A drives supplier that sells to machine builders wants an AC servomotor with its timing-belt pulley already fitted, ready to bolt into gantries and small robots. They'd take 3,000 a year. It has to give 3.4 N m all day at 4,000 rpm in a 40 °C shop, and 10 N m in short bursts. That's a steady belt pull of 12.3 kg, and at peak the two belt spans load the shaft with 435 N. Bearings should last 20,000 hours at that load and speed. The axes are horizontal, so it needn't hold with the power off.

What it meets is fixed. The belt is round-toothed, 8 mm pitch, 20 mm wide, on 22 teeth, centred 26 mm in front of the face we bolt to. That face is the back of a wall up to 10 mm thick with a 90 mm opening. Four M6 screws on a 125 mm circle (top, bottom, both sides) come from the front, through slots that tension the belt. Some builders will swap the belt parts for a gearbox, so the motor itself needs their usual servo face: 110 mm pilot, four 10 mm holes on 145 mm, 19 x 50 mm keyed shaft with an M6 end thread. The amplifier runs on 230 V (325 V link), gives 20 A crest, and expects a 5 V, 2,000-line encoder with index and commutation tracks, plus an over-temperature contact. Cables end in size 20 MIL-C-5015 plugs, 4 and 17 pole.

Behind the wall there's 260 mm of depth and 160 mm square; plugs may stick out on one side. Keep it under 9 kg so one fitter can hold it. Expect coolant mist: IP65 with plugs on. The encoder must be replaceable without drawing the rotor. We have machining, grinding, winding and test in house, and local firms for castings, forgings, extrusions, mouldings, stampings, sheet metal, gears, rubber, heat treatment and finishing.

The designer's answer:

**What the belt asks of the motor**

Twenty-two teeth of 8 mm give a pitch radius of 22 × 8 / (2π) = 28.0 mm. The belt pull is 3.4 / 0.028 = 121 N continuous and 10 / 0.028 = 357 N at peak. The worst shaft load is the 435 N of both spans. Continuous power is 3.4 N m × 419 rad/s = 1.4 kW.

**Hanging behind a slotted wall**

1. *A separate steel plate joins motor and machine.* The motor's own flange is 120 mm square, so its edge lies 60 mm from the shaft, but the machine's screws sit at 62.5 mm. A 140 mm flange cast on the motor would reach them, but every gearbox customer would carry it, and its aluminium threads would wear each time the belt is tensioned. The plate is S235, 140 mm square and 9.53 mm thick, with M6 threads. The M8 flange screws end 1.3 mm short of its front face, so the wall seats flat.

2. *A 6 mm spacer sets the belt plane.* The bought 44 mm pulley stops on it, against the shaft's 24 mm shoulder. The belt centre comes 26.2 mm in front of the plate. The pulley's rear guide flange clears the plate by 12.7 mm, enough for the 10 mm wall, and its 65 mm diameter passes the 90 mm opening.

**Ten newton metres in 260 mm**

3. *Neodymium magnets on a six-pole rotor.* The stack is 70 mm long with a 52 mm bore. Peak gap shear is 10 / (2π × 0.026² × 0.07) = 34 kPa. Ferrite has about a third of the remanence. Even with a 60 mm bore, about what fits between the flange screws, it needs a stack near 160 mm and some 340 mm behind the wall.

4. *Eighteen slots, nine coils of 36 turns of 1 mm wire.* The winding gives 0.5 N m per crest ampere, so 20 A makes 10 N m, with nothing to spare. It has 1.2 ohms and an estimated 6.5 mH between lines. Back-EMF at 4,000 rpm is 4 × 61 = 244 V. At 20 A, resistance adds 21 V in step with it and inductance 142 V across it: √(265² + 142²) = 301 V, inside the 325 V link. A 50 mm stack would need 50 turns for the same torque. Their 9 mH would ask for about 340 V, and 10 N m would end at roughly 3,800 rpm.

5. *Two magnet rings, turned 10° apart.* That is half a slot pitch, which cancels the main cogging ripple. A moulded PPS cage sets the pitch and the turn. A glass band holds the magnets; at 4,000 rpm their pull puts only about 5 MPa in it. It leaves 0.6 mm to the stator.

**Getting the heat out through a sealed body**

6. *Fins, no fan.* Copper loss is 3 × 0.62 ohm × 4.8² = 43 W cold and 63 W at 140 °C, plus an estimated 48 W in the iron. The body leaves 9 mm of depth; a 25 mm fan with 10 mm of air space doesn't fit, and would sit in coolant mist.

7. *An extruded 6063-T6 tube between two A380 castings.* The fins are 2.4 mm thick with 6.4 mm gaps. Cast lengthwise with 1° of draft, each would thicken by 4.4 mm over 126.5 mm and take more than half of its gap. The finned outline is about 870 mm against 383 mm for a plain octagon. Its finless corners leave the M8 heads free. In iron, the housings' estimated 2.4 kg would grow by 4.0 kg and break the mass limit.

8. *The stator is shrunk in with 0.16 mm.* Aluminium outgrows steel by about 0.0011 mm/K on 95 mm, so the fit still grips at 160 °C, or at 140 °C with the bore at the top of H6. Retaining compound and a pin in the stack's notch back it up.

**Holding a 0.6 mm gap under belt pull**

9. *6005 in front, 6203 behind.* The belt acts 53.8 mm ahead of the front bearing; the bearings are 130.3 mm apart. The front one carries 435 × 184.1 / 130.3 = 615 N. At 11.9 kN capacity it lasts (11,900 / 615)³ × 10⁶ / 240,000 = 30,200 h. A 6004, at 9.95 kN, gives 17,600 h and fails.

10. *The rear bearing locates the shaft.* A retainer clamps it, and the front one floats on a wave spring of 130 N. With the front one fixed, heat would push the shaft along the encoder's tether.

11. *A C45 shaft.* Bending at the 19 mm shoulder is 435 × 35.75 / 673 = 23 MPa before notch effects; tripled for the notch, 69 MPa against C45's fatigue strength of some 250 MPa. Key pressure at peak is 1,053 N / (34 × 2.5 mm²) = 12 MPa, where about 100 is allowed.

**Encoder, leads and coolant**

12. *The encoder sits behind the rear bearing, under the rear cover.* The axes needn't hold with the power off, so no brake takes up that room. It is a sealed hollow-shaft unit on a spring tether, held by one hub screw and two M3 screws.

13. *Every lead but the earth can be unplugged.* Stator leads pass two grommets into sockets on a plate beside the encoder. The receptacles' leads end in matching plugs. Three thermal switches in series, one per phase, open at 150 °C. The earth lead ends on a bare boss.

14. *Each joint of the motor's housing has its own seal.* O-rings are squeezed 23 % at the spigots, sponge 33 % under the cover, and nitrile 20 % under the receptacles. The tie bolts lie outside the O-rings, so they have bonded washers. A two-lip FKM seal closes the shaft.

**Making**

- Front shield and rear housing: die-cast; spigot and bearing seat turned in one chucking.
- Finned housing: sawn from extrusion, both registers and stator seat bored in one chucking.
- Laminations: 420,000 a year from a progressive die, 140 to a motor; the model draws them in pairs.
- Shaft: turned, keyseat milled, seal track hardened, seats ground.
- Rotor core, balance rings, spacer: turned from bar.
- Plate, retainer, cover, plug plate: laser-cut.
- Gaskets and label: die-cut. Magnet cage and dust caps: injection moulded.
- Slot liners: folded PPSU film; wedges: PPSU strip, cut to length and folded.
- Tie bolts: headed and thread-rolled to order, 12,000 a year, as 140 mm isn't a stock length in M5.
- Bought: pulley, encoder, bearings, magnets, receptacles, plugs, seals, screws.

**Assembly**

1. Press the first balance ring and core on the shaft; glue on cage and unmagnetised magnets; add the second ring; band, magnetise and balance.
2. Slip on the retainer, press on the bearings and fit the circlip. Seat the rear bearing in its housing and tighten the retainer.
3. Bond, line, wind, wedge, tape and varnish the stator. Heat the finned housing to 200 °C and drop the stator in along its pin.
4. Thread the leads through their grommets. A jig holds the shaft between centres against the magnets' pull while the stator slides over.
5. Lay the wave spring in the front shield and fit them together; add tie bolts and shaft seal.
6. Fit the encoder, hold the rotor with direct current, set commutation in the tether's slots and lock it.
7. Fit sockets, wired receptacles, earth lug, plugs and cover. Test, then add plate, spacer, key, pulley and dust caps.

For encoder service, remove cover and plugs, then the encoder's three screws. The rotor stays in. Commutation must be set again.

**Check against the brief**

- 3.4 N m at 4,000 rpm: met on voltage (about 256 of 325 V). It draws 6.8 A plus drag; the buyer must confirm that the amplifier gives this continuously. Holding it all day at 40 °C isn't shown: the body's temperature must be worked out from some 111 W of hot losses, then tested; the encoder's 120 °C rating is the likely limit.
- 10 N m: missed. 20 A gives 10.0 N m, less 48 / 419 = 0.1 N m of iron drag at 4,000 rpm and what hot magnets lose. The stack must grow within the 9 mm of depth left, and the voltage be worked out anew, or the buyer allow more current. As drawn, 4,000 rpm needs about 301 V cold and 310 V with the copper at 140 °C, of the link's 325 V. The inductance is an estimate; it may come out a fifth higher before the hot motor runs out of voltage.
- Belt pull 12.3 kg: 3.4 N m gives 12.4 kg; holding it all day is to be tested with the torque.
- Bearing life: 30,200 h of fatigue life by calculation, for 20,000 h; the grease's life must be worked out from the measured bearing temperature.
- Belt, wall, servo face, amplifier and plug interfaces: met. 22.5 mm face for the 20 mm belt, centred at 26.2 mm for 26; M6 on 125 mm; 110 mm pilot, 10 mm holes on 145 mm, 19 × 50 mm shaft; 5 V, 2,000 lines; 4 and 17 poles.
- Depth: met, 251 of 260 mm over the cover screws. Square: met, 140 of 160 mm; capped receptacles reach 79 mm from the shaft on one side.
- Mass: 8.4 of 9 kg by estimate (housings and cover 2.5, plate 0.7, stator 2.5, rotor with bearings 1.7, pulley and its small parts 0.4, the rest 0.6); the first motor is to be weighed.
- IP65: to be tested. It holds only with plugs fitted; the dust caps are for transport.
- Encoder change: met, but it needs a direct-current supply on site.
- Weak spots: the shrink fit at the top of its tolerance lets go just below the switches' 150 °C, leaving compound and pin; before release the 0.16 mm must grow or the switches open lower. The machine's M6 screws must not pass through the plate, or they touch the motor flange; the fitting instructions must limit them to 9.5 mm beyond wall and washer.

design.py (build123d, millimetres) builds the pieces and their assembly, and ends with product, the parts list, where each made piece names the folder of its shop programs. Its other words: bodies: what moves as one, the first standing still; joins: how the copies of a body hold; joints: a tree, each at 0 in the pose drawn; cables: drawn only; order: each copy with the way it comes from, and how far; show: about six seconds of the product at work; stands: false if it is held, hung or bolted down; mounted: what a wall, door or bench holds; in_place: wound, tied or threaded where it sits; carries: the load of its use; yearly: how many are made in a year; spec: the ratings, loads, sizes and flows of such a product; drives: what moves each axis; tools: tool points with their payload. Part 1 of 2:

FILE: design.py
"""Brushless AC servomotor, 3.4 N m at 4000 rpm, on its belt-drive plate, with an HTD pulley.

Pieces that lie about the shaft have z along it, rising toward the rear.
A station (..._AT) is a distance behind the motor's mounting face.
"""

from math import cos, degrees, hypot, pi, radians, sin, sqrt, tan

from build123d import *


# Mounting face: IEC 60072 style, pilot 110 j6, four holes on 145
BOLT_CIRCLE, BOLT_HOLE, BOLT = 145, 10, 8
PILOT_D, PILOT_H = 110, 3
LEAD_IN = 0.5

# Belt-drive plate; four M6 screws hold it from the front, through the machine's slots that tension the belt
PLATE, PLATE_T, PLATE_CORNER, PLATE_BORE = 140, 9.53, 8, PILOT_D + 0.1
PLATE_CIRCLE, PLATE_SCREW = 125, 6
AXIS_HEIGHT = PLATE / 2

# Front shield
FLANGE, FLANGE_T, FLANGE_R, FLANGE_DRAFT = 120, 16, 9, 1
CORE_DRAFT, CAST_R = 2, 1
RECESS_D, RECESS_FLOOR = 106, 11
FRONT_HUB_D, FRONT_HUB_FROM, FRONT_HUB_TO = 56, 5, 24.5
SEAL_D, SEAL_W, SEAL_AT, SEAL_BOSS_D, SHAFT_HOLE = 35, 7, 1, 44, 28  # the seal stands back from the shaft's shoulder
RIB_T, RIBS, TIE_BOSS_D, BOLT_BOSS_D = 3, 8, 9.5, 17
POCKET_WALL, POCKET_FROM, POCKET_FLOOR, POCKET_R = 2.8, 14, 10.2, 1

# Spigots, O-rings, tie bolts and dowels between the three housings
FRONT_REGISTER, REAR_REGISTER, SPIGOT_PLAY, SPIGOT_L, SPIGOT_WALL = 93, 96, 0.08, 6, 4
CORD, GROOVE_W, GROOVE_DEPTH, GROOVE_FROM = 1.5, 2.15, 1.15, 1.5
TIE_CIRCLE, TIE, TIE_L, TIE_HOLE, TIE_TAP, TIE_DRILL = 106, 5, 140, 5.5, 9.5, 12
DOWEL_XY, DOWEL_D, DOWEL_L, DOWEL_IN, DOWEL_SEAT_L, DOWEL_HOLE, DOWEL_HOLE_L = (49.5, 26.5), 3, 10, 6.5, 7.2, 3.1, 4

# Finned housing
FINNED_L, OVER_FINS, BODY, FLAT = 126.5, 120, 106.4, 70
FINS, FIN_T, FIN_PITCH, FIN_R = 7, 2.4, 8.8, 0.5
EDGE_FIN_T, OVER_EDGE_FINS = 6, 82.4
EXTRUDED_BORE, REGISTER_L = 91, 6.5
TIE_PASSAGE = 5.8  # the tie bolts' holes stay as extruded, so they are ISO 273 coarse

# Rear housing
REAR_AT, REAR_L, REAR_DRAFT = FLANGE_T + FINNED_L, 91.5, 0.5
PAD_X, PAD_W, PAD_FROM = 54, 80, 21.5
WALL, PAD_WALL, BULKHEAD, ROOM_DRAFT, RIB_DRAFT, FLOOR_R = 4, 5.6, 5, 1, 0.6, 0.8
REAR_HUB_D, REAR_HUB_H, REAR_SHOULDER_D = 50, 16, 34
BOSS_D, COVER_SCREW_R, COVER_SCREW, COVER_SCREW_L = 8, 48, 4, 12
M4_HOLE, M4_TAP, M4_DRILL, M3_HOLE, M3_TAP, M3_DRILL = 4.5, 10.5, 13, 3.4, 8, 10
GROMMET_R, GROMMET_ANGLES, GROMMET_HOLE, GROMMET_D, GROMMET_BORE, GROMMET_LIP = 36, (-40, 20), 10, 14, 6.4, 1.5
EARTH_R, EARTH_ANGLE, EARTH_BOSS_D, EARTH_SCREW_L, EARTH_TAP, EARTH_DRILL = 36, -10, 9, 8, 8, 10.5  # the earth boss is faced with the hub and stays bare
LUG_T, LUG_REACH, LUG_BARREL = 0.8, 8, 8

# Rear cover, gaskets and label
COVER_T, GASKET_T, GASKET_FITTED = 2.28, 1, 0.8
FOAM_T, FOAM_FITTED, FOAM_BAND, STOP_R = 1.5, 1, 3.3, 50.5  # the cover is screwed down on the ribs, inside its gasket
LABEL_L, LABEL_W, LABEL_T, LABEL_R, LABEL_FROM = 82.5, 31, 0.25, 3, 7.5

# Receptacles: MIL-C-5015 box mount, shell 20, thread 1 1/4-18 UNEF
SOCKET_AT, SOCKET_SPACING = 207, 40
SOCKET_FLANGE, SOCKET_FLANGE_T, SOCKET_SCREWS, SOCKET_THREAD, SOCKET_L = 38.1, 3.2, 29.4, 31.75, 20
SOCKET_HOLE, SOCKET_TAIL_D, SOCKET_TAIL_L, CUP_L, SOCKET_GASKET = 29.5, 28.6, 9, 6, 39
CAP_L, CAP_WALL, CAP_RIM_D, CAP_RIM_T, CAP_FLARE, CAP_GRIP, CAP_BAND, MOULD_DRAFT = 16, 1.2, 37, 1.5, 2, 0.4, 2.5, 1

# Stator: 18 slots, nine coils of 36 turns, star connected, insulated to class H (180 C)
# The shrink fit grips to 160 C, and to 140 C with the bore at the top of H6; a pin that is there before the stack guides it by its notch
STATOR_D, STATOR_SHRINK, STATOR_BORE, STACK_AT = 95, 0.16, 52, 46
PIN_D, PIN_L, PIN_X, PIN_FROM, PIN_AT, NOTCH_W, NOTCH_AT = 4, 8, FIN_PITCH / 2, 45, 111, 4.3, 44.5
LAMINATIONS, LAMINATION_T = 70, 1  # 140 sheets of 0.5, EN 10106 M400-50A, drawn in pairs
STACK_L = LAMINATIONS * LAMINATION_T
SLOTS, TOOTH_W, SLOT_MOUTH, SLOT_FROM, SLOT_TO, SLOT_R = 18, 5, 2.4, 27.2, 39.5, 1.5
LINER_T, WEDGE_T, WEDGE_LAP, OVERHANG = 0.25, 0.5, 3.5, 2.5  # the wedge's legs lap inside the liner, and both overhang the stack
COILS, COIL_SPAN, BUNDLE_D, END_TURN, TAPE_T = 9, 60, 7, 19, 0.2  # each end turn is taped, so two wraps lie between phases
END_TURN_POLES = [(49, -32, 12), (50, -2, 18), (29, 8, 20), (29, 28, 14)]  # radius, angle and height over the stack
SWITCH_D, SWITCH_H, SWITCH_COILS = 9.5, 4.5, (1, 3, 5)  # one thermal switch on each phase

# Rotor: six poles, north and south in turn, in two rings that a cage spaces and skews by half a slot; the band also holds the balance rings
POLES, MAGNET_T, MAGNET_ARC, MAGNET_L, SKEW, BOND = 6, 3, 52, 35, 10, 0.03
CAGE_T, FINGER_L, FINGER_PLAY, MAGNET_PLAY, MOULD_PLAY = 1.5, 15, 0.1, 0.25, 0.2
GATE_FLAT = 24.3  # from the axis to a flat on the cage's rim, which keeps the gate's vestige under the band
CORE_D, CORE_AT, CORE_L, BAND_T, RING_D, RING_T = 44, 45, 2 * (MAGNET_L + MAGNET_PLAY) + CAGE_T, 0.4, 50, 4
CORE_SEAT, CORE_PRESS, COLLAR_D, NECK_D = 25, 0.04, 29, 22

# Bearings as bore, outside, width, inner ring: 6005 floats in front, 6203 locates behind
FRONT_BEARING, FRONT_BEARING_AT = (25, 47, 12, 32), 12
REAR_BEARING, JOURNAL_PRESS = (17, 40, 12, 24.4), 0.01
BEARING_PROUD = 0.2  # the rear bearing stands out of its seat, so that the retainer clamps it
SEAL_TRACK_D, SEAL_TRACK_L = 24, 11  # induction hardened; its front face is the shoulder that hubs stop on
SPRING_ROOM, SPRING_T, SPRING_SQUEEZE = 2, 0.5, 0.3  # 3.5 high when free, drawn nearly as fitted
SPRING_WAVES, SPRING_D, SPRING_BAND = 4, FRONT_BEARING[1] - 0.6, 3.5
CLIP_T, CLIP_GROOVE_D, CLIP_GROOVE_W = 1, 16.2, 1.1  # DIN 471 for 17
RETAINER_T, RETAINER_D, RETAINER_BORE, RETAINER_SCREW_R, RETAINER_EAR = 4.76, 50, 35, 30, 11

# Shaft end: IEC 60072, 19 j6 x 50, with a DIN 6885 key and a tapped M6 centre
SHAFT_END_D, SHAFT_END_FIT, SHAFT_END_L, END_THREAD, END_TAP, END_DRILL = 19, 0.005, 50, 6, 16, 20
KEY_W, KEY_L, KEY_AT, KEYSEAT, KEYWAY = 6, 40, -27, 3.5, 2.8
STUB_D, STUB_AT, SHAFT_TO, STUB_PLAY = 8, 158, 167, 0.02

# Pulley: ISO 13050 H8M, 22 teeth, for a belt 20 wide; a spacer lies between its hub and the shaft's shoulder
TEETH, PULLEY_D, PULLEY_FACE, PULLEY_NOSE, PULLEY_L, PULLEY_HUB_D = 22, 54.65, 22.5, 3, 44, 39
TOOTH_DEPTH, TOOTH_ROOT_R, TOOTH_FLANK, TOOTH_TIP_R = 3.54, 2.675, 11.3, 0.87
GUIDE_D, GUIDE_T, GUIDE_FLAT_D, GUIDE_FLARE = 65, 1.2, 55, 12
LIP_D, LIP_T = 45.6, 1
SPACER_BORE, SPACER_D, SPACER_L, SPACER_EDGE = 19.1, 26, SHAFT_END_L - PULLEY_L, 0.3
SET_SCREW, SET_SCREW_Z, KEY_ANGLE = 6, 34.5, -38
PITCH_R = TEETH * 8 / (2 * pi)

# Encoder: a sealed hollow-shaft unit of the Dynapar HC20 class, with its own bearings, optics, comparators and line drivers
# Commutation is set by turning it in the slots of its spring tether
ENCODER_AT, ENCODER_D, ENCODER_H, ENCODER_GAP, KEY_HOLE = REAR_AT + REAR_HUB_H, 50, 36, 3, 8
ENCODER_SCREW_R, ENCODER_ANGLE, TETHER_T, TETHER_W, TETHER_SWING = 30, 55, 0.4, 18, 16
HUB_AT, HUB_D, HUB_L = 159, 14, 12
HEADER_XY, PLUG, PLUG_IN, LATCH_W, LATCH_RIB, LATCH_OUT = (-14, 0), (4, 17, 7), 4, 4, 0.4, 1.2

# Plug plate, on two posts beside the encoder: the stator's leads end in its sockets, the receptacles' leads in the plugs
PLUG_PLATE, PLUG_PLATE_T, PLUG_PLATE_X, RIB_NOTCH_D = (21, 61), 1.52, -37, 11
POST_XY, POST_H, POST_L, POST_W = [(-43, -26), (-43, 26)], 40, 7, 6.5
PHASE_XY, PHASE_HOUSING, PHASE_PITCH = (-36, -13), (14, 14), 5.7
THERMOSTAT_XY, THERMOSTAT_HOUSING, THERMOSTAT_PITCH = (-36, 13), (7.4, 11.6), 4.2
HOUSING_BELOW, HOUSING_ABOVE, HOUSING_WALL, PLUG_OUT, BARB, CATCH_Z, CUTOUT_PLAY = 14, 10, 1.2, 12, 0.6, 5, 0.2

REAR_GROWTH = REAR_L * tan(radians(REAR_DRAFT))
COVER_AT = REAR_AT + REAR_L
REAR_BEARING_AT = REAR_AT - BEARING_PROUD
SLOT_PITCH = 360 / SLOTS
COIL_R, COIL_RISE = (SLOT_FROM + SLOT_TO) / 2 + 1, OVERHANG + 0.5
MAGNET_D = CORE_D + 2 * MAGNET_T
DIAGONALS, SIDES = (45, 135, 225, 315), (0, 90, 180, 270)
BOTTOM = (Align.CENTER, Align.CENTER, Align.MIN)
TOP = (Align.CENTER, Align.CENTER, Align.MAX)


def polar(r, angle):
    return r * cos(radians(angle)), r * sin(radians(angle))


def slope(length, angle):
    return length * tan(radians(angle))


BOLT_XY = [polar(BOLT_CIRCLE / 2, a) for a in DIAGONALS]
TIE_XY = [polar(TIE_CIRCLE / 2, a) for a in DIAGONALS]
PLATE_XY = [polar(PLATE_CIRCLE / 2, a) for a in SIDES]
COVER_XY = [polar(COVER_SCREW_R, a) for a in SIDES]
RETAINER_XY = [(0, RETAINER_SCREW_R), (0, -RETAINER_SCREW_R)]
ENCODER_XY = [polar(r, ENCODER_ANGLE) for r in (ENCODER_SCREW_R, -ENCODER_SCREW_R)]
EARTH_XY = polar(EARTH_R, EARTH_ANGLE)
GROMMET_XY = [polar(GROMMET_R, a) for a in GROMMET_ANGLES]
SOCKET_Y = (-SOCKET_SPACING / 2, SOCKET_SPACING / 2)
SOCKET_SCREW_XY = [polar(SOCKET_SCREWS / sqrt(2), a) for a in DIAGONALS]
POWER_PINS = [polar(6.5, a) for a in DIAGONALS]
FEEDBACK_PINS = [polar(9.8, k * 360 / 11) for k in range(11)] + [polar(4.9, k * 72) for k in range(5)] + [(0, 0)]


def outline(points, plane=Plane.XY):
    """A face through points; a third number rounds that corner."""
    with BuildSketch(plane) as face:
        with BuildLine():
            Polyline([p[:2] for p in points], close=True)
        make_face()
        for x, y, r in (p for p in points if len(p) > 2):
            fillet(face.vertices().sort_by_distance((x, y, 0))[0], r)
    return face.sketch


def half_section(points):
    """The (r, z) outline of a round piece."""
    return outline(points, Plane.XZ)


def ring_section(bore, outside, length, edge):
    """A ring whose four edges are broken."""
    a, b = bore / 2, outside / 2
    return half_section([(a + edge, 0), (b - edge, 0), (b, edge), (b, length - edge), (b - edge, length), (a + edge, length), (a, length - edge), (a, edge)])


def octagon(half, flat):
    return [(half, -flat), (half, flat), (flat, half), (-flat, half), (-half, flat), (-half, -flat), (-flat, -half), (flat, -half)]


def spigot_points(register):
    """(r, height over the joint face) along a spigot's outside, with its O-ring groove."""
    r, root = (register - SPIGOT_PLAY) / 2, register / 2 - GROOVE_DEPTH
    return [(r, 0), (r, GROOVE_FROM), (root, GROOVE_FROM), (root, GROOVE_FROM + GROOVE_W), (r, GROOVE_FROM + GROOVE_W),
            (r, SPIGOT_L - LEAD_IN), (r - LEAD_IN, SPIGOT_L)]


# ---------------------------------------------------------------- housings

def make_mounting_plate():
    with BuildPart() as plate:
        extrude(outline(octagon(PLATE / 2, PLATE / 2 - PLATE_CORNER)), PLATE_T)
        Hole(PLATE_BORE / 2)
        chamfer(plate.edges().filter_by(GeomType.CIRCLE).sort_by(Axis.Z)[-1], LEAD_IN)
        with Locations(*BOLT_XY):
            Hole(BOLT / 2)
        with Locations(*PLATE_XY):
            Hole(PLATE_SCREW / 2)
    return plate.part


def front_shield_blank(stock=0.0):
    """The die casting without its bores; stock lies on the faces that are turned."""
    pilot_r, hub_r, boss_r = PILOT_D / 2, FRONT_HUB_D / 2, SEAL_BOSS_D / 2
    inside = FRONT_REGISTER / 2 - SPIGOT_WALL
    back, tip = FLANGE_T + stock, FLANGE_T + SPIGOT_L + stock
    with BuildPart() as recess:
        revolve(half_section([
            (RECESS_D / 2 + slope(1, CORE_DRAFT), -PILOT_H - 1), (RECESS_D / 2 - slope(PILOT_H + RECESS_FLOOR, CORE_DRAFT), RECESS_FLOOR, CAST_R),
            (hub_r + slope(RECESS_FLOOR - FRONT_HUB_FROM, CORE_DRAFT), RECESS_FLOOR, CAST_R), (hub_r, FRONT_HUB_FROM, CAST_R),
            (boss_r + slope(FRONT_HUB_FROM - SEAL_AT, CORE_DRAFT), FRONT_HUB_FROM, CAST_R), (boss_r, SEAL_AT), (0, SEAL_AT), (0, -PILOT_H - 1)]), Axis.Z)
        with BuildSketch(Plane.XY.offset(RECESS_FLOOR)):
            with PolarLocations((hub_r + RECESS_D / 2) / 2, RIBS):
                Rectangle(RECESS_D / 2 - hub_r + 2 * RIB_T, RIB_T + 2 * slope(RECESS_FLOOR - FRONT_HUB_FROM - CAST_R, CORE_DRAFT))
        extrude(amount=RECESS_FLOOR - FRONT_HUB_FROM - CAST_R, dir=(0, 0, -1), taper=CORE_DRAFT, mode=Mode.SUBTRACT)
        with Locations(*TIE_XY):
            Cone(TIE_BOSS_D / 2, TIE_BOSS_D / 2 + slope(RECESS_FLOOR, CORE_DRAFT), RECESS_FLOOR, align=BOTTOM, mode=Mode.SUBTRACT)
    with BuildPart() as shield:
        with BuildSketch(Plane.XY.offset(back)):
            RectangleRounded(FLANGE, FLANGE, FLANGE_R)
        extrude(amount=-(FLANGE_T + 2 * stock), taper=FLANGE_DRAFT)
        if stock:
            pilot = [(pilot_r + 2 * stock, 0), (pilot_r + stock, -PILOT_H)]
            spigot = [(FRONT_REGISTER / 2 + 2 * stock, FLANGE_T), (FRONT_REGISTER / 2 + stock, tip)]
        else:
            pilot = [(pilot_r, 0), (pilot_r, LEAD_IN - PILOT_H), (pilot_r - LEAD_IN, -PILOT_H)]
            spigot = [(r, FLANGE_T + h) for r, h in spigot_points(FRONT_REGISTER)]
        revolve(half_section([(0, 0), *pilot, (0, -PILOT_H)]), Axis.Z)
        revolve(half_section([(0, FLANGE_T), *spigot, (0, tip)]), Axis.Z)
        top = FRONT_HUB_TO + 1
        revolve(half_section([
            (inside + slope(top - FLANGE_T, CORE_DRAFT), top), (inside, FLANGE_T, CAST_R),
            (hub_r + slope(FRONT_HUB_TO - FLANGE_T, CORE_DRAFT), FLANGE_T, CAST_R), (hub_r - slope(1, CORE_DRAFT), top)]), Axis.Z, mode=Mode.SUBTRACT)
        with Locations((0, 0, FLANGE_T)):
            Cone(hub_r + slope(FRONT_HUB_TO - FLANGE_T, CORE_DRAFT), hub_r, FRONT_HUB_TO - FLANGE_T, align=BOTTOM)
        add(recess.part, mode=Mode.SUBTRACT)
        with BuildSketch(Plane.XY.offset(-1)) as pockets:
            RectangleRounded(FLANGE - 2 * POCKET_WALL, FLANGE - 2 * POCKET_WALL, FLANGE_R)
            Circle(RECESS_D / 2 + POCKET_WALL, mode=Mode.SUBTRACT)
            Rectangle(FLANGE, 2 * POCKET_FROM, mode=Mode.SUBTRACT)
            Rectangle(2 * POCKET_FROM, FLANGE, mode=Mode.SUBTRACT)
            for places, d in ((BOLT_XY, BOLT_BOSS_D), (TIE_XY, TIE_BOSS_D)):
                with Locations(*places):
                    Circle(d / 2, mode=Mode.SUBTRACT)
            fillet(pockets.vertices(), POCKET_R)
        extrude(amount=POCKET_FLOOR + 1, taper=CORE_DRAFT, mode=Mode.SUBTRACT)
    return shield.part


def make_front_shield():
    seal_r, seat_r, floor = SEAL_D / 2, FRONT_BEARING[1] / 2, FRONT_BEARING_AT - SPRING_ROOM
    with BuildPart() as shield:
        add(front_shield_blank())
        revolve(half_section([
            (0, SEAL_AT), (seal_r + LEAD_IN, SEAL_AT), (seal_r, SEAL_AT + LEAD_IN), (seal_r, SEAL_AT + SEAL_W), (SHAFT_HOLE / 2, SEAL_AT + SEAL_W),
            (SHAFT_HOLE / 2, floor), (seat_r, floor), (seat_r, FRONT_HUB_TO - LEAD_IN), (seat_r + LEAD_IN, FRONT_HUB_TO), (0, FRONT_HUB_TO)]), Axis.Z, mode=Mode.SUBTRACT)
        with Locations(Plane.XY.offset(FLANGE_T)):
            with Locations(*BOLT_XY):
                Hole(BOLT_HOLE / 2)
            with Locations(*TIE_XY):
                Cylinder(TIE / 2, TIE_TAP, align=TOP, mode=Mode.SUBTRACT)
                Cylinder(4.2 / 2, TIE_DRILL, align=TOP, mode=Mode.SUBTRACT)
            with Locations(DOWEL_XY):
                Cylinder(DOWEL_HOLE / 2, DOWEL_HOLE_L, align=TOP, mode=Mode.SUBTRACT)
    return shield.part


def fin_points():
    """The extrusion's outside: on each face seven thin fins between two wide ones."""
    floor, tip, outer = BODY / 2, OVER_FINS / 2, OVER_EDGE_FINS / 2
    inner, foot = outer - EDGE_FIN_T, (BODY + FLAT) / 2 - outer
    side = [(foot, -outer, FIN_R), (tip, -outer, FIN_R), (tip, -inner, FIN_R), (floor, -inner, FIN_R)]
    for k in range(FINS):
        y = (k - (FINS - 1) / 2) * FIN_PITCH
        side += [(floor, y - FIN_T / 2, FIN_R), (tip, y - FIN_T / 2, FIN_R), (tip, y + FIN_T / 2, FIN_R), (floor, y + FIN_T / 2, FIN_R)]
    side += [(floor, inner, FIN_R), (tip, inner, FIN_R), (tip, outer, FIN_R), (foot, outer, FIN_R)]
    return [(x * c - y * s, x * s + y * c, r) for c, s in ((1, 0), (0, 1), (-1, 0), (0, -1)) for x, y, r in side]


def finned_bore_points():
    """(r, z) through the finned housing from the rear: register, stator seat, shoulder, register."""
    rear, seat, front, shoulder = REAR_REGISTER / 2, STATOR_D / 2, FRONT_REGISTER / 2, STACK_AT - FLANGE_T
    return [(rear + LEAD_IN, FINNED_L), (rear, FINNED_L - 2 * LEAD_IN), (rear, FINNED_L - REGISTER_L), (seat, FINNED_L - REGISTER_L - 2 * LEAD_IN),
            (seat, shoulder), (front, shoulder), (front, 2 * LEAD_IN), (front + LEAD_IN, 0)]


def make_finned_housing():
    with BuildPart() as housing:
        with BuildSketch() as section:
            Polygon([p[:2] for p in fin_points()], align=None)
            fillet(section.vertices(), FIN_R)
            with Locations(*TIE_XY):
                Circle(TIE_PASSAGE / 2, mode=Mode.SUBTRACT)
        extrude(amount=FINNED_L)
        revolve(half_section([(0, FINNED_L), *finned_bore_points(), (0, 0)]), Axis.Z, mode=Mode.SUBTRACT)
        with Locations((*DOWEL_XY, 0)):
            Cylinder(DOWEL_D / 2, DOWEL_SEAT_L, align=BOTTOM, mode=Mode.SUBTRACT)
        with Locations((*DOWEL_XY, FINNED_L)):
            Cylinder(DOWEL_D / 2, DOWEL_SEAT_L, align=TOP, mode=Mode.SUBTRACT)
        with Locations(Plane((PIN_X, PIN_FROM, PIN_AT - FLANGE_T), z_dir=(0, 1, 0))):
            Cylinder(PIN_D / 2, BODY / 2 - PIN_FROM, align=BOTTOM, mode=Mode.SUBTRACT)
    return housing.part


def body_points(grow):
    """The rear housing's octagon, grown by so much on every face."""
    return octagon(BODY / 2 + grow, FLAT / 2 + slope(grow, 22.5))


def room_points(grow):
    """The octagon inside it, with the thicker wall under the receptacles."""
    points, x = body_points(grow - WALL), BODY / 2 - PAD_WALL + grow
    y = sum(points[1]) - x
    return [(x, -y), (x, y), *points[2:]]


def cover_points(inset=0.0):
    """The rear face: the octagon with the corners of the receptacle pad."""
    points, y = body_points(REAR_GROWTH - inset), PAD_W / 2 - inset
    foot = sum(points[1]) - y
    return [(foot, -y), (PAD_X - inset, -y), (PAD_X - inset, y), (foot, y), *points[2:]]


def room_section(z):
    """The room behind the bulkhead, with a rib on each flat for a cover screw."""
    with BuildSketch(Plane.XY.offset(z)) as section:
        Polygon(room_points(slope(z - BULKHEAD, ROOM_DRAFT)), align=None)
        with Locations(*COVER_XY):
            Circle(BOSS_D / 2 + slope(REAR_L + 1 - z, RIB_DRAFT), mode=Mode.SUBTRACT)
        fillet(section.vertices(), 2 * CAST_R)
    return section.sketch


def rear_housing_blank(stock=0.0):
    """The die casting without its bores; stock lies on the faces that are machined."""
    back, inside, pad_l = REAR_L + stock, REAR_REGISTER / 2 - SPIGOT_WALL, REAR_L - PAD_FROM
    with BuildPart() as room:
        loft([room_section(z) for z in (BULKHEAD, REAR_L + 1)], ruled=True)
        floor, hub_h, post_h = Plane.XY.offset(BULKHEAD), REAR_HUB_H + stock - BULKHEAD, POST_H - BULKHEAD
        foot = slope(REAR_HUB_H - BULKHEAD, CORE_DRAFT)
        with Locations(floor):
            Cone(REAR_HUB_D / 2 + foot, REAR_HUB_D / 2, hub_h, align=BOTTOM, mode=Mode.SUBTRACT)
            with Locations(EARTH_XY):
                Cone(EARTH_BOSS_D / 2 + foot, EARTH_BOSS_D / 2, hub_h, align=BOTTOM, mode=Mode.SUBTRACT)
        with BuildSketch(floor):
            SlotCenterToCenter(2 * ENCODER_SCREW_R, BOSS_D + 2 * foot, rotation=ENCODER_ANGLE)
        extrude(amount=hub_h, taper=CORE_DRAFT, mode=Mode.SUBTRACT)
        with BuildSketch(floor):
            with Locations(*[(x - POST_L / 2, y) for x, y in POST_XY]):
                SlotCenterToCenter(POST_L, POST_W + 2 * slope(post_h, ROOM_DRAFT))
        extrude(amount=post_h, taper=ROOM_DRAFT, mode=Mode.SUBTRACT)
        fillet(room.edges().group_by(Axis.Z)[0], FLOOR_R)
    with BuildPart() as housing:
        loft([outline(body_points(slope(z, REAR_DRAFT)), Plane.XY.offset(z)) for z in (-stock, back)], ruled=True)
        lean = slope(pad_l, REAR_DRAFT)
        pad = ((PAD_FROM, PAD_X + stock, PAD_W / 2 - lean), (back, PAD_X + (stock + lean if stock else 0), PAD_W / 2))
        loft([outline([(0, -y), (x, -y), (x, y), (0, y)], Plane.XY.offset(z)) for z, x, y in pad], ruled=True)
        add(room.part, mode=Mode.SUBTRACT)
        if stock:
            spigot = [(REAR_REGISTER / 2 + 2 * stock, 0), (REAR_REGISTER / 2 + stock, -SPIGOT_L - stock)]
        else:
            spigot = [(r, -h) for r, h in spigot_points(REAR_REGISTER)]
        revolve(half_section([(inside, 0), *spigot, (inside + slope(SPIGOT_L + stock, CORE_DRAFT), -SPIGOT_L - stock)]), Axis.Z)
    return housing.part


# The rear housing's tapped bosses as places, height, thread, tap drill, tapped depth and drilled depth
TAPPED_BOSSES = [(COVER_XY, REAR_L, COVER_SCREW, 3.3, M4_TAP, M4_DRILL), ([EARTH_XY], REAR_HUB_H, 4, 3.3, EARTH_TAP, EARTH_DRILL),
                 (ENCODER_XY, REAR_HUB_H, 3, 2.5, M3_TAP, M3_DRILL), (POST_XY, POST_H, 3, 2.5, M3_TAP, M3_DRILL)]


def make_rear_housing():
    seat_r, width = REAR_BEARING[1] / 2, REAR_BEARING[2] - BEARING_PROUD
    with BuildPart() as housing:
        add(rear_housing_blank())
        revolve(half_section([
            (0, 0), (seat_r + LEAD_IN, 0), (seat_r, LEAD_IN), (seat_r, width), (REAR_SHOULDER_D / 2, width),
            (REAR_SHOULDER_D / 2, REAR_HUB_H), (0, REAR_HUB_H)]), Axis.Z, mode=Mode.SUBTRACT)
        with BuildSketch(Plane.XY.offset(REAR_L)):
            Circle(BODY)
            Circle(STOP_R, mode=Mode.SUBTRACT)
        extrude(amount=-FOAM_FITTED, mode=Mode.SUBTRACT)
        for places, d in ((TIE_XY, TIE_HOLE), (RETAINER_XY, M4_HOLE), (GROMMET_XY, GROMMET_HOLE)):
            with Locations(*places):
                Cylinder(d / 2, BULKHEAD, align=BOTTOM, mode=Mode.SUBTRACT)
        with Locations(DOWEL_XY):
            Cylinder(DOWEL_HOLE / 2, DOWEL_HOLE_L, align=BOTTOM, mode=Mode.SUBTRACT)
        for places, z, d, core, tapped, drilled in TAPPED_BOSSES:
            with Locations(*[(x, y, z) for x, y in places]):
                Cylinder(d / 2, tapped, align=TOP, mode=Mode.SUBTRACT)
                Cylinder(core / 2, drilled, align=TOP, mode=Mode.SUBTRACT)
        with BuildSketch(Plane.YZ.offset(PAD_X)):
            with Locations(*[(y, SOCKET_AT - REAR_AT) for y in SOCKET_Y]):
                Circle(SOCKET_HOLE / 2)
                with Locations(*SOCKET_SCREW_XY):
                    Circle(3 / 2)
        extrude(amount=-2 * PAD_WALL, mode=Mode.SUBTRACT)
    return housing.part


def make_rear_cover():
    with BuildPart() as cover:
        extrude(outline(cover_points()), COVER_T)
        with Locations(*COVER_XY):
            Hole(M4_HOLE / 2)
    return cover.part


def on_plug_plate(xy):
    return xy[0] - PLUG_PLATE_X, xy[1]


def make_plug_plate():
    with BuildPart() as plate:
        with BuildSketch():
            RectangleRounded(*PLUG_PLATE, 2)
            with Locations(on_plug_plate((-COVER_SCREW_R, 0))):
                Circle(RIB_NOTCH_D / 2, mode=Mode.SUBTRACT)
            for xy, (w, d) in ((PHASE_XY, PHASE_HOUSING), (THERMOSTAT_XY, THERMOSTAT_HOUSING)):
                with Locations(on_plug_plate(xy)):
                    Rectangle(w + CUTOUT_PLAY, d + CUTOUT_PLAY, mode=Mode.SUBTRACT)
        extrude(amount=PLUG_PLATE_T)
        with Locations(*map(on_plug_plate, POST_XY)):
            Hole(M3_HOLE / 2)
    return plate.part


def make_cover_gasket():
    with BuildPart() as gasket:
        with BuildSketch():
            add(outline(cover_points()))
            add(outline([(*p, 2 * CAST_R) for p in body_points(REAR_GROWTH - FOAM_BAND)]), mode=Mode.SUBTRACT)
        extrude(amount=FOAM_T)
    return gasket.part


def make_receptacle_gasket():
    with BuildPart() as gasket:
        with BuildSketch():
            RectangleRounded(SOCKET_GASKET, SOCKET_GASKET, (SOCKET_GASKET - SOCKET_SCREWS) / 2)
            Circle(SOCKET_HOLE / 2, mode=Mode.SUBTRACT)
            with Locations(*SOCKET_SCREW_XY):
                Circle(M3_HOLE / 2, mode=Mode.SUBTRACT)
        extrude(amount=GASKET_T)
    return gasket.part


def make_label():
    with BuildPart() as label:
        with BuildSketch():
            RectangleRounded(LABEL_W, LABEL_L, LABEL_R)
        extrude(amount=LABEL_T)
    return label.part


def make_dust_cap():
    """z = 0 at the closed end's inside; a narrow band there grips the coupling thread."""
    grip, mouth = (SOCKET_THREAD - CAP_GRIP) / 2, CAP_WALL - CAP_L
    outside = SOCKET_THREAD / 2 + CAP_WALL - slope(CAP_L / 2, MOULD_DRAFT)
    with BuildPart() as cap:
        revolve(half_section([
            (0, 0), (grip, 0, LEAD_IN), (grip, -CAP_BAND), (grip + slope(-mouth - CAP_BAND, MOULD_DRAFT), mouth), (outside, mouth),
            (outside + slope(CAP_L - CAP_FLARE - CAP_RIM_T, MOULD_DRAFT), CAP_WALL - CAP_RIM_T - CAP_FLARE / 2, CAP_FLARE),
            (CAP_RIM_D / 2, CAP_WALL - CAP_RIM_T), (CAP_RIM_D / 2, CAP_WALL, LEAD_IN), (0, CAP_WALL)]), Axis.Z)
    return cap.part


# ---------------------------------------------------------------- stator

def slot_half_width(x, inset=0.0):
    """Half a slot's width at x from the axis, between teeth with parallel flanks."""
    return slope(x, SLOT_PITCH / 2) - (TOOTH_W / 2 + inset) / cos(radians(SLOT_PITCH / 2))


def slot_points():
    near, far = slot_half_width(SLOT_FROM), slot_half_width(SLOT_TO)
    return [(SLOT_FROM, -near), (SLOT_TO, -far, SLOT_R), (SLOT_TO, far, SLOT_R), (SLOT_FROM, near)]


def notch_points():
    left, right, out = PIN_X - NOTCH_W / 2, PIN_X + NOTCH_W / 2, STATOR_D / 2 + 0.5
    return [(left, NOTCH_AT, LEAD_IN), (right, NOTCH_AT, LEAD_IN), (right, out), (left, out)]


def make_stator_lamination():
    """Two sheets of 0.5, drawn as one."""
    with BuildPart() as lamination:
        with BuildSketch():
            Circle((STATOR_D + STATOR_SHRINK) / 2)
            Circle(STATOR_BORE / 2, mode=Mode.SUBTRACT)
            with PolarLocations(0, SLOTS, SLOT_PITCH / 2):
                add(outline(slot_points()), mode=Mode.SUBTRACT)
            with PolarLocations(STATOR_BORE / 2 + 1, SLOTS, SLOT_PITCH / 2):
                Rectangle(4, SLOT_MOUTH, mode=Mode.SUBTRACT)
            add(outline(notch_points()), mode=Mode.SUBTRACT)
        extrude(amount=LAMINATION_T)
    return lamination.part


# Liner and wedge as width of the back, leg, angle of the folds, inner radius and thickness
LINER = (2 * slot_half_width(SLOT_TO), (SLOT_TO - SLOT_FROM) / cos(radians(SLOT_PITCH / 2)), 90 + SLOT_PITCH / 2, SLOT_R - LINER_T, LINER_T)
WEDGE = (2 * slot_half_width(SLOT_FROM, LINER_T), WEDGE_LAP, 90 - SLOT_PITCH / 2, WEDGE_T, WEDGE_T)
LINER_L = STACK_L + 2 * OVERHANG


def folded_channel(back, leg, angle, radius, t):
    """Its back lies on x = 0, and its legs are folded toward +x."""
    c, s = polar(1, angle)
    tip = (leg * s, back / 2 + leg * c)
    side = [(0, back / 2, radius + t), tip, (tip[0] + t * c, tip[1] - t * s), (t, back / 2 - slope(t, angle / 2), radius)]
    with BuildPart() as channel:
        extrude(outline([*side, *[(x, -y, *r) for x, y, *r in side[::-1]]]), LINER_L, dir=(0, 0, 1))
    return channel.part


def make_slot_liner():
    return folded_channel(*LINER)


def make_slot_wedge():
    return folded_channel(*WEDGE)


def winding_points():
    """The room for wire inside a slot's liner and wedge."""
    start, step, end, both = SLOT_FROM + WEDGE_T, SLOT_FROM + WEDGE_LAP + WEDGE_T, SLOT_TO - LINER_T, LINER_T + WEDGE_T
    side = [(start, slot_half_width(start, both), WEDGE_T), (step, slot_half_width(step, both)), (step, slot_half_width(step, LINER_T)),
            (end, slot_half_width(end, LINER_T), SLOT_R - LINER_T)]
    return [*[(x, -y, *r) for x, y, *r in side], *side[::-1]]


def end_turn_path():
    """Over the rear face of the stack, which has its middle at z = 0. It leaves outward and returns inward, so that neighbours interlace."""
    half = COIL_SPAN / 2
    poles = [(COIL_R, -half, COIL_RISE), (COIL_R, -half, 12), *END_TURN_POLES, (COIL_R, half, 11), (COIL_R, half, COIL_RISE)]
    with BuildLine() as path:
        Bezier([(*polar(r, a), STACK_L / 2 + z) for r, a, z in poles])
    return path.edge()


def make_coil():
    """36 turns drawn as one bundle, pressed flat at the crown of each end turn."""
    path = end_turn_path()
    with BuildPart() as coil:
        with BuildSketch(Plane(path @ 0, z_dir=(0, 0, 1))):
            Circle(BUNDLE_D / 2)
        sweep(path=path)
        split(bisect_by=Plane.XY.offset(STACK_L / 2 + END_TURN - TAPE_T), keep=Keep.BOTTOM)
        add(coil.part, rotation=(180, 0, 0))
        with BuildSketch():
            with PolarLocations(0, 2, -COIL_SPAN / 2, 2 * COIL_SPAN):
                add(outline(winding_points()))
        extrude(amount=STACK_L / 2 + COIL_RISE, both=True)
    return coil.part


def make_phase_tape():
    path = end_turn_path()
    with BuildPart() as tape:
        with BuildSketch(Plane(path @ 0, z_dir=(0, 0, 1))):
            Circle(BUNDLE_D / 2 + TAPE_T)
            Circle(BUNDLE_D / 2, mode=Mode.SUBTRACT)
        sweep(path=path)
        split(bisect_by=Plane.XY.offset(STACK_L / 2 + END_TURN - TAPE_T), keep=Keep.BOTTOM)
        crown = tape.faces().filter_by(Plane.XY).sort_by(Axis.Z)[-1]
        extrude(Face(crown.outer_wire()), TAPE_T, dir=(0, 0, 1))
    return tape.part


def make_thermal_switch():
    """In its insulating cap."""
    with BuildPart() as switch:
        Cylinder(SWITCH_D / 2, SWITCH_H, align=BOTTOM)
        fillet(switch.edges().sort_by(Axis.Z)[-1], 1)
    return switch.part


# ---------------------------------------------------------------- rotor

def shaft_steps():
    """(diameter, from, to) along the shaft."""
    core_from, core_to = CORE_AT - RING_T, CORE_AT + CORE_L + RING_T
    return [(SHAFT_END_D + SHAFT_END_FIT, -SHAFT_END_L, 0), (SEAL_TRACK_D, 0, SEAL_TRACK_L), (FRONT_BEARING[0] + JOURNAL_PRESS, SEAL_TRACK_L, FRONT_BEARING_AT + FRONT_BEARING[2]),
            (COLLAR_D, FRONT_BEARING_AT + FRONT_BEARING[2], core_from), (CORE_SEAT + CORE_PRESS, core_from, core_to + LEAD_IN), (NECK_D, core_to + LEAD_IN, REAR_BEARING_AT),
            (REAR_BEARING[0] + JOURNAL_PRESS, REAR_BEARING_AT, STUB_AT), (STUB_D - STUB_PLAY, STUB_AT, SHAFT_TO)]


def shaft_points():
    """(r, z) along the shaft, with a lead-in on every step."""
    steps, points = shaft_steps(), []
    for k, (d, start, end) in enumerate(steps):
        before, after = steps[k - 1][0] if k else 0, steps[k + 1][0] if k + 1 < len(steps) else 0
        if before < d:
            points += [(d / 2 - LEAD_IN, start)] * (d - before > 4 * LEAD_IN) + [(d / 2, start + LEAD_IN)]
        else:
            points += [(d / 2, start)]
        points += [(d / 2, end - LEAD_IN), (d / 2 - LEAD_IN, end)] if after < d else [(d / 2, end)]
    return points


def make_shaft():
    with BuildPart() as shaft:
        revolve(half_section([(0, -SHAFT_END_L), *shaft_points(), (0, SHAFT_TO)]), Axis.Z)
        with BuildSketch(Plane.XY.offset(REAR_BEARING_AT + REAR_BEARING[2])):
            Circle(NECK_D / 2)
            Circle(CLIP_GROOVE_D / 2, mode=Mode.SUBTRACT)
        extrude(amount=CLIP_GROOVE_W, mode=Mode.SUBTRACT)
        with BuildSketch(Plane.YZ.offset(SHAFT_END_D / 2 - KEYSEAT)):
            with Locations((0, KEY_AT)):
                SlotOverall(KEY_L, KEY_W, rotation=90)
        extrude(amount=KEY_W, mode=Mode.SUBTRACT)
        with Locations((0, 0, -SHAFT_END_L)):
            Cylinder(END_THREAD / 2, END_TAP, align=BOTTOM, mode=Mode.SUBTRACT)
            Cylinder(5 / 2, END_DRILL, align=BOTTOM, mode=Mode.SUBTRACT)
            Cone(END_THREAD / 2 + LEAD_IN, 0, END_THREAD / 2 + LEAD_IN, align=BOTTOM, mode=Mode.SUBTRACT)
        with Locations((0, 0, SHAFT_TO)):
            Cylinder(4 / 2, M4_TAP, align=TOP, mode=Mode.SUBTRACT)
            Cylinder(3.3 / 2, M4_DRILL, align=TOP, mode=Mode.SUBTRACT)
            Cone(0, 4 / 2 + LEAD_IN, 4 / 2 + LEAD_IN, align=TOP, mode=Mode.SUBTRACT)
    return shaft.part


def make_rotor_core():
    with BuildPart() as core:
        revolve(ring_section(CORE_SEAT, CORE_D, CORE_L, LEAD_IN), Axis.Z)
    return core.part


def make_balance_ring():
    with BuildPart() as ring:
        revolve(ring_section(CORE_SEAT, RING_D, RING_T, LEAD_IN), Axis.Z)
    return ring.part


def make_magnet_cage():
    """A ring between the two rows of magnets, with a finger in each gap; the rear fingers are turned by the skew."""
    inner, outer, gap = CORE_D / 2 + 2 * MOULD_PLAY, MAGNET_D / 2 - 2 * MOULD_PLAY, 360 / POLES - MAGNET_ARC
    near, far = slope(inner, gap / 2) - FINGER_PLAY, slope(outer, gap / 2) - FINGER_PLAY
    with BuildPart() as cage:
        with BuildSketch():
            Circle(MAGNET_D / 2 - MOULD_PLAY / 2)
            Circle((CORE_D + MOULD_PLAY) / 2, mode=Mode.SUBTRACT)
            split(bisect_by=Plane((0, GATE_FLAT, 0), z_dir=(0, 1, 0)), keep=Keep.BOTTOM)
        extrude(amount=CAGE_T)
        for z, turn, length in ((0, 0, -FINGER_L), (CAGE_T, SKEW, FINGER_L)):
            with BuildSketch(Plane.XY.offset(z)):
                with PolarLocations(0, POLES, turn - gap / 2):
                    Polygon((inner, -near), (outer, -far), (outer, far), (inner, near), align=None)
            extrude(amount=length, taper=MOULD_DRAFT / 2)
    return cage.part


def make_magnet():
    with BuildPart() as magnet:
        revolve(half_section([(CORE_D / 2 + BOND, 0), (MAGNET_D / 2, 0), (MAGNET_D / 2, MAGNET_L), (CORE_D / 2 + BOND, MAGNET_L)]), Axis.Z, MAGNET_ARC)
    return magnet.part


def make_rotor_band():
    with BuildPart() as band:
        with BuildSketch():
            Circle(MAGNET_D / 2 + BAND_T)
            Circle(MAGNET_D / 2 + BOND, mode=Mode.SUBTRACT)
        extrude(amount=CORE_L + 2 * RING_T)
    return band.part


def make_bearing_retainer():
    with BuildPart() as retainer:
        with BuildSketch():
            Circle(RETAINER_D / 2)
            SlotCenterToCenter(2 * RETAINER_SCREW_R, RETAINER_EAR, rotation=90)
            fillet([v for v in vertices() if abs(hypot(v.X, v.Y) - RETAINER_D / 2) < 0.01 and abs(v.X) < RETAINER_EAR], RETAINER_T)
            Circle(RETAINER_BORE / 2, mode=Mode.SUBTRACT)
        extrude(amount=RETAINER_T)
        with Locations(*RETAINER_XY):
            Hole(4 / 2)
    return retainer.part


# ---------------------------------------------------------------- pulley

def tooth_section():
    """The toothed rim: round-bottomed grooves with flared flanks and rounded tips, the first on +x."""
    centre = PULLEY_D / 2 - TOOTH_DEPTH + TOOTH_ROOT_R
    x, y = centre - TOOTH_ROOT_R * sin(radians(TOOTH_FLANK)), TOOTH_ROOT_R * cos(radians(TOOTH_FLANK))
    out = y + slope(TOOTH_DEPTH, TOOTH_FLANK)
    with BuildSketch() as groove:
        with BuildLine():
            ThreePointArc((x, y), (centre - TOOTH_ROOT_R, 0), (x, -y))
            Polyline((x, -y), (x + TOOTH_DEPTH, -out), (x + TOOTH_DEPTH, out), (x, y))
        make_face()
    with BuildSketch() as rim:
        Circle(PULLEY_D / 2)
        with PolarLocations(0, TEETH):
            add(groove.sketch, mode=Mode.SUBTRACT)
        fillet([v for v in rim.vertices() if hypot(v.X, v.Y) > PULLEY_D / 2 - 0.01], TOOTH_TIP_R)
    return rim.sketch


def flange_points(z, way):
    """(r, z) round a dished flange and the lip that is rolled over it; z is the side of the teeth, way points away from them."""
    hub, knee, rim, lip = PULLEY_HUB_D / 2, GUIDE_FLAT_D / 2, GUIDE_D / 2, LIP_D / 2
    rise = slope(rim - knee, GUIDE_FLARE)
    points = [(hub, 0), (knee, 0, 5 * GUIDE_T), (rim, rise), (rim, rise + GUIDE_T), (knee, GUIDE_T, 4 * GUIDE_T), (lip, GUIDE_T), (lip, GUIDE_T + LIP_T), (hub, GUIDE_T + LIP_T)]
    return [(r, z + way * h, *bend) for r, h, *bend in points]


def make_pulley():
    bore, hub = SHAFT_END_D / 2 + SHAFT_END_FIT, PULLEY_HUB_D / 2
    with BuildPart() as pulley:
        extrude(Plane.XY.offset(PULLEY_NOSE) * tooth_section(), PULLEY_FACE)
        revolve(half_section([(0, 0), (hub, 0), (hub, PULLEY_L - LEAD_IN), (hub - LEAD_IN, PULLEY_L), (0, PULLEY_L)]), Axis.Z)
        for z, way in ((PULLEY_NOSE, -1), (PULLEY_NOSE + PULLEY_FACE, 1)):
            revolve(half_section(flange_points(z, way)), Axis.Z)
        revolve(half_section([(0, 0), (bore + LEAD_IN, 0), (bore, LEAD_IN), (bore, PULLEY_L - LEAD_IN), (bore + LEAD_IN, PULLEY_L), (0, PULLEY_L)]), Axis.Z, mode=Mode.SUBTRACT)
        Box(bore + KEYWAY, KEY_W, PULLEY_L, align=(Align.MIN, Align.CENTER, Align.MIN), mode=Mode.SUBTRACT)
        for way in ((1, 0, 0), (0, 1, 0)):
            with Locations(Plane((0, 0, SET_SCREW_Z), z_dir=way)):
                Cylinder(SET_SCREW / 2, PULLEY_HUB_D, align=BOTTOM, mode=Mode.SUBTRACT)
    return pulley.part


def make_pulley_spacer():
    with BuildPart() as spacer:
        revolve(ring_section(SPACER_BORE, SPACER_D, SPACER_L, SPACER_EDGE), Axis.Z)
    return spacer.part


# ---------------------------------------------------------------- encoder and plugs

def make_encoder():
    """The case on its spring tether; a key reaches the hub's screw through its middle."""
    outside, bore, hub_top = ENCODER_D / 2, HUB_D / 2 + 0.2, HUB_AT + HUB_L - ENCODER_AT + 0.2
    with BuildPart() as encoder:
        with BuildSketch():
            RectangleRounded(2 * ENCODER_SCREW_R + BOSS_D, TETHER_W, 3, rotation=ENCODER_ANGLE)
            for angle in (ENCODER_ANGLE, ENCODER_ANGLE + 180):
                with BuildLine(mode=Mode.PRIVATE):
                    swing = CenterArc((0, 0), ENCODER_SCREW_R, angle - TETHER_SWING / 2, TETHER_SWING)
                SlotArc(swing, M3_HOLE, mode=Mode.SUBTRACT)
        extrude(amount=ENCODER_GAP)
        with BuildSketch(Plane.XY.offset(TETHER_T)):
            Circle(ENCODER_D)
            Circle(outside - 1, mode=Mode.SUBTRACT)
        extrude(amount=ENCODER_GAP, mode=Mode.SUBTRACT)
        Cylinder(outside - 1 - TETHER_T, ENCODER_GAP, align=BOTTOM, mode=Mode.SUBTRACT)
        revolve(half_section([(bore, ENCODER_GAP), (outside, ENCODER_GAP), (outside, ENCODER_H, 2), (KEY_HOLE / 2, ENCODER_H), (KEY_HOLE / 2, hub_top), (bore, hub_top)]), Axis.Z)
        with Locations((*HEADER_XY, ENCODER_H)):
            Box(*PLUG[:2], PLUG_IN, align=TOP, mode=Mode.SUBTRACT)
            with Locations((PLUG[0] / 2, 0)):
                Box(2 * LATCH_RIB, LATCH_W, PLUG_IN, align=TOP, mode=Mode.SUBTRACT)
    return encoder.part


def make_encoder_hub():
    outside, bore, depth = HUB_D / 2, STUB_D / 2, SHAFT_TO - HUB_AT
    with BuildPart() as hub:
        revolve(half_section([(outside, 0), (outside, HUB_L), (M4_HOLE / 2, HUB_L), (M4_HOLE / 2, depth), (bore, depth), (bore, LEAD_IN), (bore + LEAD_IN, 0)]), Axis.Z)
    return hub.part


def make_encoder_plug():
    with BuildPart() as plug:
        Box(*PLUG, align=BOTTOM)
        with Locations((PLUG[0] / 2, 0)):
            Box(2 * LATCH_RIB, LATCH_W, PLUG[2], align=BOTTOM)
        with Locations((PLUG[0] / 2, 0, PLUG[2])):
            Box(2 * LATCH_OUT, LATCH_W, PLUG[2] - PLUG_IN - LEAD_IN, align=TOP)
    return plug.part


def nose_points(w, d, play=0.0):
    """A plug's nose, keyed by one cut corner."""
    x, y = w / 2 - HOUSING_WALL - play, d / 2 - HOUSING_WALL - play
    return [(x, -y), (x, y), (2 - x, y), (-x, y - 2), (-x, -y)]


def panel_socket(w, d):
    """z = 0 on the plate. Two barbed arms hold it there, and the plug's latch hooks under the catch on its side."""
    x, y, under, root = w / 2, d / 2, -PLUG_PLATE_T - 0.1, 2 - HOUSING_BELOW
    with BuildPart() as socket:
        with Locations((0, 0, -HOUSING_BELOW)):
            Box(w, d, HOUSING_BELOW + HOUSING_ABOVE, align=BOTTOM)
        with Locations((0, y), (0, -y)):
            with Locations((0, 0, root)):
                Box(LATCH_W + 2, 4, -root, align=BOTTOM, mode=Mode.SUBTRACT)
        for side in (1, -1):
            arm = [(y - 1, root), (y, root), (y, under - 3), (y + BARB, under - 0.5), (y + BARB, under), (y, under), (y, -0.5), (y - 1, -0.5)]
            extrude(outline([(side * u, z) for u, z in arm], Plane.YZ), LATCH_W / 2, both=True)
        Box(w + 2 * HOUSING_WALL, d + 2 * HOUSING_WALL, HOUSING_WALL, align=BOTTOM)
        extrude(outline([(x, CATCH_Z), (x + BARB, CATCH_Z), (x + BARB, CATCH_Z + 0.5), (x, CATCH_Z + 3)], Plane.XZ), LATCH_W / 2, both=True)
        extrude(outline(nose_points(w, d), Plane.XY.offset(HOUSING_WALL)), HOUSING_ABOVE, mode=Mode.SUBTRACT)
    return socket.part

def latching_plug(w, d):
    """z = 0 at the socket's mouth."""
    x, hook = w / 2, CATCH_Z - HOUSING_ABOVE - 0.1
    arm = x + BARB + 0.1
    with BuildPart() as plug:
        Box(w, d, PLUG_OUT, align=BOTTOM)
        extrude(outline(nose_points(w, d, 0.05)), HOUSING_WALL + LEAD_IN - HOUSING_ABOVE)
        extrude(outline([(x, PLUG_OUT - 4), (x, PLUG_OUT - 6), (arm, PLUG_OUT - 6), (arm, hook), (x + 0.1, hook), (x + 0.1, hook - 0.5), (arm, hook - 2),
                         (arm + 1, hook - 2), (arm + 1, PLUG_OUT), (arm, PLUG_OUT), (arm, PLUG_OUT - 4)], Plane.XZ), LATCH_W / 2, both=True)
    return plug.part


def make_phase_socket():
    return panel_socket(*PHASE_HOUSING)


def make_phase_plug():
    return latching_plug(*PHASE_HOUSING)


def make_thermostat_socket():
    return panel_socket(*THERMOSTAT_HOUSING)


def make_thermostat_plug():
    return latching_plug(*THERMOSTAT_HOUSING)


# ---------------------------------------------------------------- standard parts

def receptacle(pins, pin_d):
    front = SOCKET_FLANGE_T + SOCKET_L
    with BuildPart() as shell:
        with BuildSketch():
            RectangleRounded(SOCKET_FLANGE, SOCKET_FLANGE, (SOCKET_FLANGE - SOCKET_SCREWS) / 2)
            with Locations(*SOCKET_SCREW_XY):
                Circle(M3_HOLE / 2, mode=Mode.SUBTRACT)
        extrude(amount=SOCKET_FLANGE_T)
        revolve(half_section([
            (0, -SOCKET_TAIL_L), (SOCKET_TAIL_D / 2 - LEAD_IN, -SOCKET_TAIL_L), (SOCKET_TAIL_D / 2, LEAD_IN - SOCKET_TAIL_L), (SOCKET_TAIL_D / 2, SOCKET_FLANGE_T + 2),
            (SOCKET_THREAD / 2, SOCKET_FLANGE_T + 3), (SOCKET_THREAD / 2, front - LEAD_IN), (SOCKET_THREAD / 2 - LEAD_IN, front), (13.2, front), (13.2, 8), (0, 8)]), Axis.Z)
        with Locations((0, 13, 8)):
            Box(1.6, 2.4, front - 9, align=BOTTOM)
        with Locations(*[(x, y, -SOCKET_TAIL_L - CUP_L) for x, y in pins]):
            Cylinder(pin_d / 2, SOCKET_TAIL_L + CUP_L + front - 5, align=BOTTOM)
            Cylinder(pin_d / 2 + 0.5, CUP_L, align=BOTTOM)
    return shell.part


def make_power_receptacle():
    return receptacle(POWER_PINS, 2.4)


def make_feedback_receptacle():
    return receptacle(FEEDBACK_PINS, 1.6)


def bearing_inner(bore, outside, width, land):
    with BuildPart() as ring:
        revolve(ring_section(bore, land, width, 0.3), Axis.Z)
    return ring.part


def bearing_outer(bore, outside, width, land):
    """With its balls and shields."""
    a, b, shield = land / 2 + 0.2, outside / 2, outside / 2 - (land - bore) / 2 + 1
    with BuildPart() as ring:
        revolve(half_section([(a, 0.3), (shield, 0.3), (shield, 0), (b - 0.3, 0), (b, 0.3), (b, width - 0.3), (b - 0.3, width),
                              (shield, width), (shield, width - 0.3), (a, width - 0.3)]), Axis.Z)
    return ring.part


def make_front_bearing_inner():
    return bearing_inner(*FRONT_BEARING)


def make_front_bearing_outer():
    return bearing_outer(*FRONT_BEARING)


def make_rear_bearing_inner():
    return bearing_inner(*REAR_BEARING)


def make_rear_bearing_outer():
    return bearing_outer(*REAR_BEARING)


def make_wave_spring():
    """Drawn higher than its room by the squeeze."""
    wave, radii = (SPRING_ROOM + SPRING_SQUEEZE - SPRING_T) / 2, (SPRING_D / 2 - SPRING_BAND, SPRING_D / 2)
    rims = [Edge.make_spline([Vector(*polar(r, a), wave * (1 + cos(radians(SPRING_WAVES * a)))) for a in range(0, 360, 9)], periodic=True) for r in radii]
    with BuildPart() as spring:
        extrude(Face.make_surface_from_curves(*rims), SPRING_T, dir=(0, 0, 1))
    return spring.part


def make_shaft_seal():
    """z = 0 at the open side, which looks outward: pressure from outside closes the lip. Grease lies between it and the second lip."""
    outside, lip, web = SEAL_D / 2 + 0.1, SEAL_TRACK_D / 2 - 0.3, SEAL_W - 1.8
    with BuildPart() as seal:
        revolve(half_section([(outside, 0), (outside, SEAL_W - LEAD_IN), (outside - LEAD_IN, SEAL_W), (lip + 0.2, SEAL_W), (lip + 0.2, SEAL_W - 0.4), (lip + 1.2, SEAL_W - 1.2),
                              (lip + 1.2, web), (lip, 2), (lip + 0.8, 1), (lip + 2.2, 1), (lip + 2.6, web), (outside - 2, web), (outside - 2, 0)]), Axis.Z)
    return seal.part


def o_ring(register):
    with BuildPart() as ring:
        Torus((register - CORD) / 2, CORD / 2)
    return ring.part


def make_front_o_ring():
    return o_ring(FRONT_REGISTER)


def make_rear_o_ring():
    return o_ring(REAR_REGISTER)


def make_circlip():
    with BuildPart() as clip:
        with BuildSketch():
            with Locations((-0.5, 0)):
                Circle(CLIP_GROOVE_D / 2 + 1.8)
            with Locations(*[polar(CLIP_GROOVE_D / 2 + 1.9, a) for a in (-16, 16)]):
                Circle(2)
                Circle(0.85, mode=Mode.SUBTRACT)
            Circle(CLIP_GROOVE_D / 2, mode=Mode.SUBTRACT)
            Rectangle(CLIP_GROOVE_D, 1.8, align=(Align.MIN, Align.CENTER), mode=Mode.SUBTRACT)
        extrude(amount=CLIP_T)
    return clip.part


def make_key():
    with BuildPart() as key:
        with BuildSketch():
            SlotOverall(KEY_L, KEY_W)
        extrude(amount=KEY_W)
    return key.part


def parallel_pin(d, length):
    with BuildPart() as pin:
        Cylinder(d / 2, length, align=BOTTOM)
        chamfer(pin.edges().filter_by(GeomType.CIRCLE), d / 10)
    return pin.part


def make_dowel():
    return parallel_pin(DOWEL_D, DOWEL_L)


def make_stator_pin():
    return parallel_pin(PIN_D, PIN_L)


def make_grommet():
    bore, neck, rim = GROMMET_BORE / 2, GROMMET_HOLE / 2, GROMMET_D / 2
    with BuildPart() as grommet:
        revolve(half_section([(bore, -GROMMET_LIP, 1), (rim, -GROMMET_LIP, 1), (rim, 0), (neck, 0), (neck, BULKHEAD), (neck + LEAD_IN, BULKHEAD),
                              (neck - LEAD_IN, BULKHEAD + GROMMET_LIP), (bore, BULKHEAD + GROMMET_LIP, LEAD_IN)]), Axis.Z)
    return grommet.part


def make_earth_lug():
    """A ring terminal with its crimp barrel bent up."""
    with BuildPart() as lug:
        with BuildSketch():
            Circle(4)
            Rectangle(LUG_REACH + 1, 4, align=(Align.MIN, Align.CENTER))
            Circle(4.3 / 2, mode=Mode.SUBTRACT)
        extrude(amount=LUG_T)
        with Locations((LUG_REACH, 0)):
            Cylinder(1.9, LUG_BARREL, align=BOTTOM)
    return lug.part


def cap_screw(d, length, head, key):
    with BuildPart() as screw:
        tip = 0.12 * min(d, 5)
        revolve(half_section([(0, -length), (d / 2 - tip, -length), (d / 2, tip - length), (d / 2, 0), (head / 2, 0), (head / 2, 0.9 * d), (head / 2 - 0.09 * d, d), (0, d)]), Axis.Z)
        with BuildSketch(Plane.XY.offset(d)):
            RegularPolygon(key / 2, 6, major_radius=False)
        extrude(amount=-0.55 * d, mode=Mode.SUBTRACT)
    return screw.part


def set_screw(length):
    with BuildPart() as screw:
        Cylinder(SET_SCREW / 2, length, align=TOP)
        chamfer(screw.edges().filter_by(GeomType.CIRCLE).sort_by(Axis.Z)[0], 0.6)
        with BuildSketch():
            RegularPolygon(1.5, 6, major_radius=False)
        extrude(amount=-2.5, mode=Mode.SUBTRACT)
    return screw.part


def washer(bore, outside, thickness):
    with BuildPart() as ring:
        Cylinder(outside / 2, thickness, align=BOTTOM)
        Hole(bore / 2)
    return ring.part


# Washers as bore, outside, thickness
FLANGE_WASHER, LOCK_WASHER, ENCODER_WASHER = (8.4, 13, 0.8), (4.3, 7, 0.5), (3.2, 7, 0.6)
TIE_WASHER, COVER_WASHER, SOCKET_WASHER = (5.7, 9, 1), (4.5, 7, 1), (3.2, 5.5, 0.45)
KEY_SCREW_L, SHAFT_SCREW_L = 6, 10


def make_flange_screw():
    return cap_screw(BOLT, 25, 13, 6)


def make_flange_washer():
    return washer(*FLANGE_WASHER)


def make_tie_bolt():
    return cap_screw(TIE, TIE_L, 8.5, 4)


def make_tie_washer():
    return washer(*TIE_WASHER)


def make_retainer_screw():
    return cap_screw(4, 10, 7, 3)


def make_hub_screw():
    return cap_screw(4, 12, 7, 3)


def make_encoder_screw():
    return cap_screw(3, 8, 5.5, 2.5)


def make_plug_plate_screw():
    return cap_screw(3, 8, 5.5, 2.5)
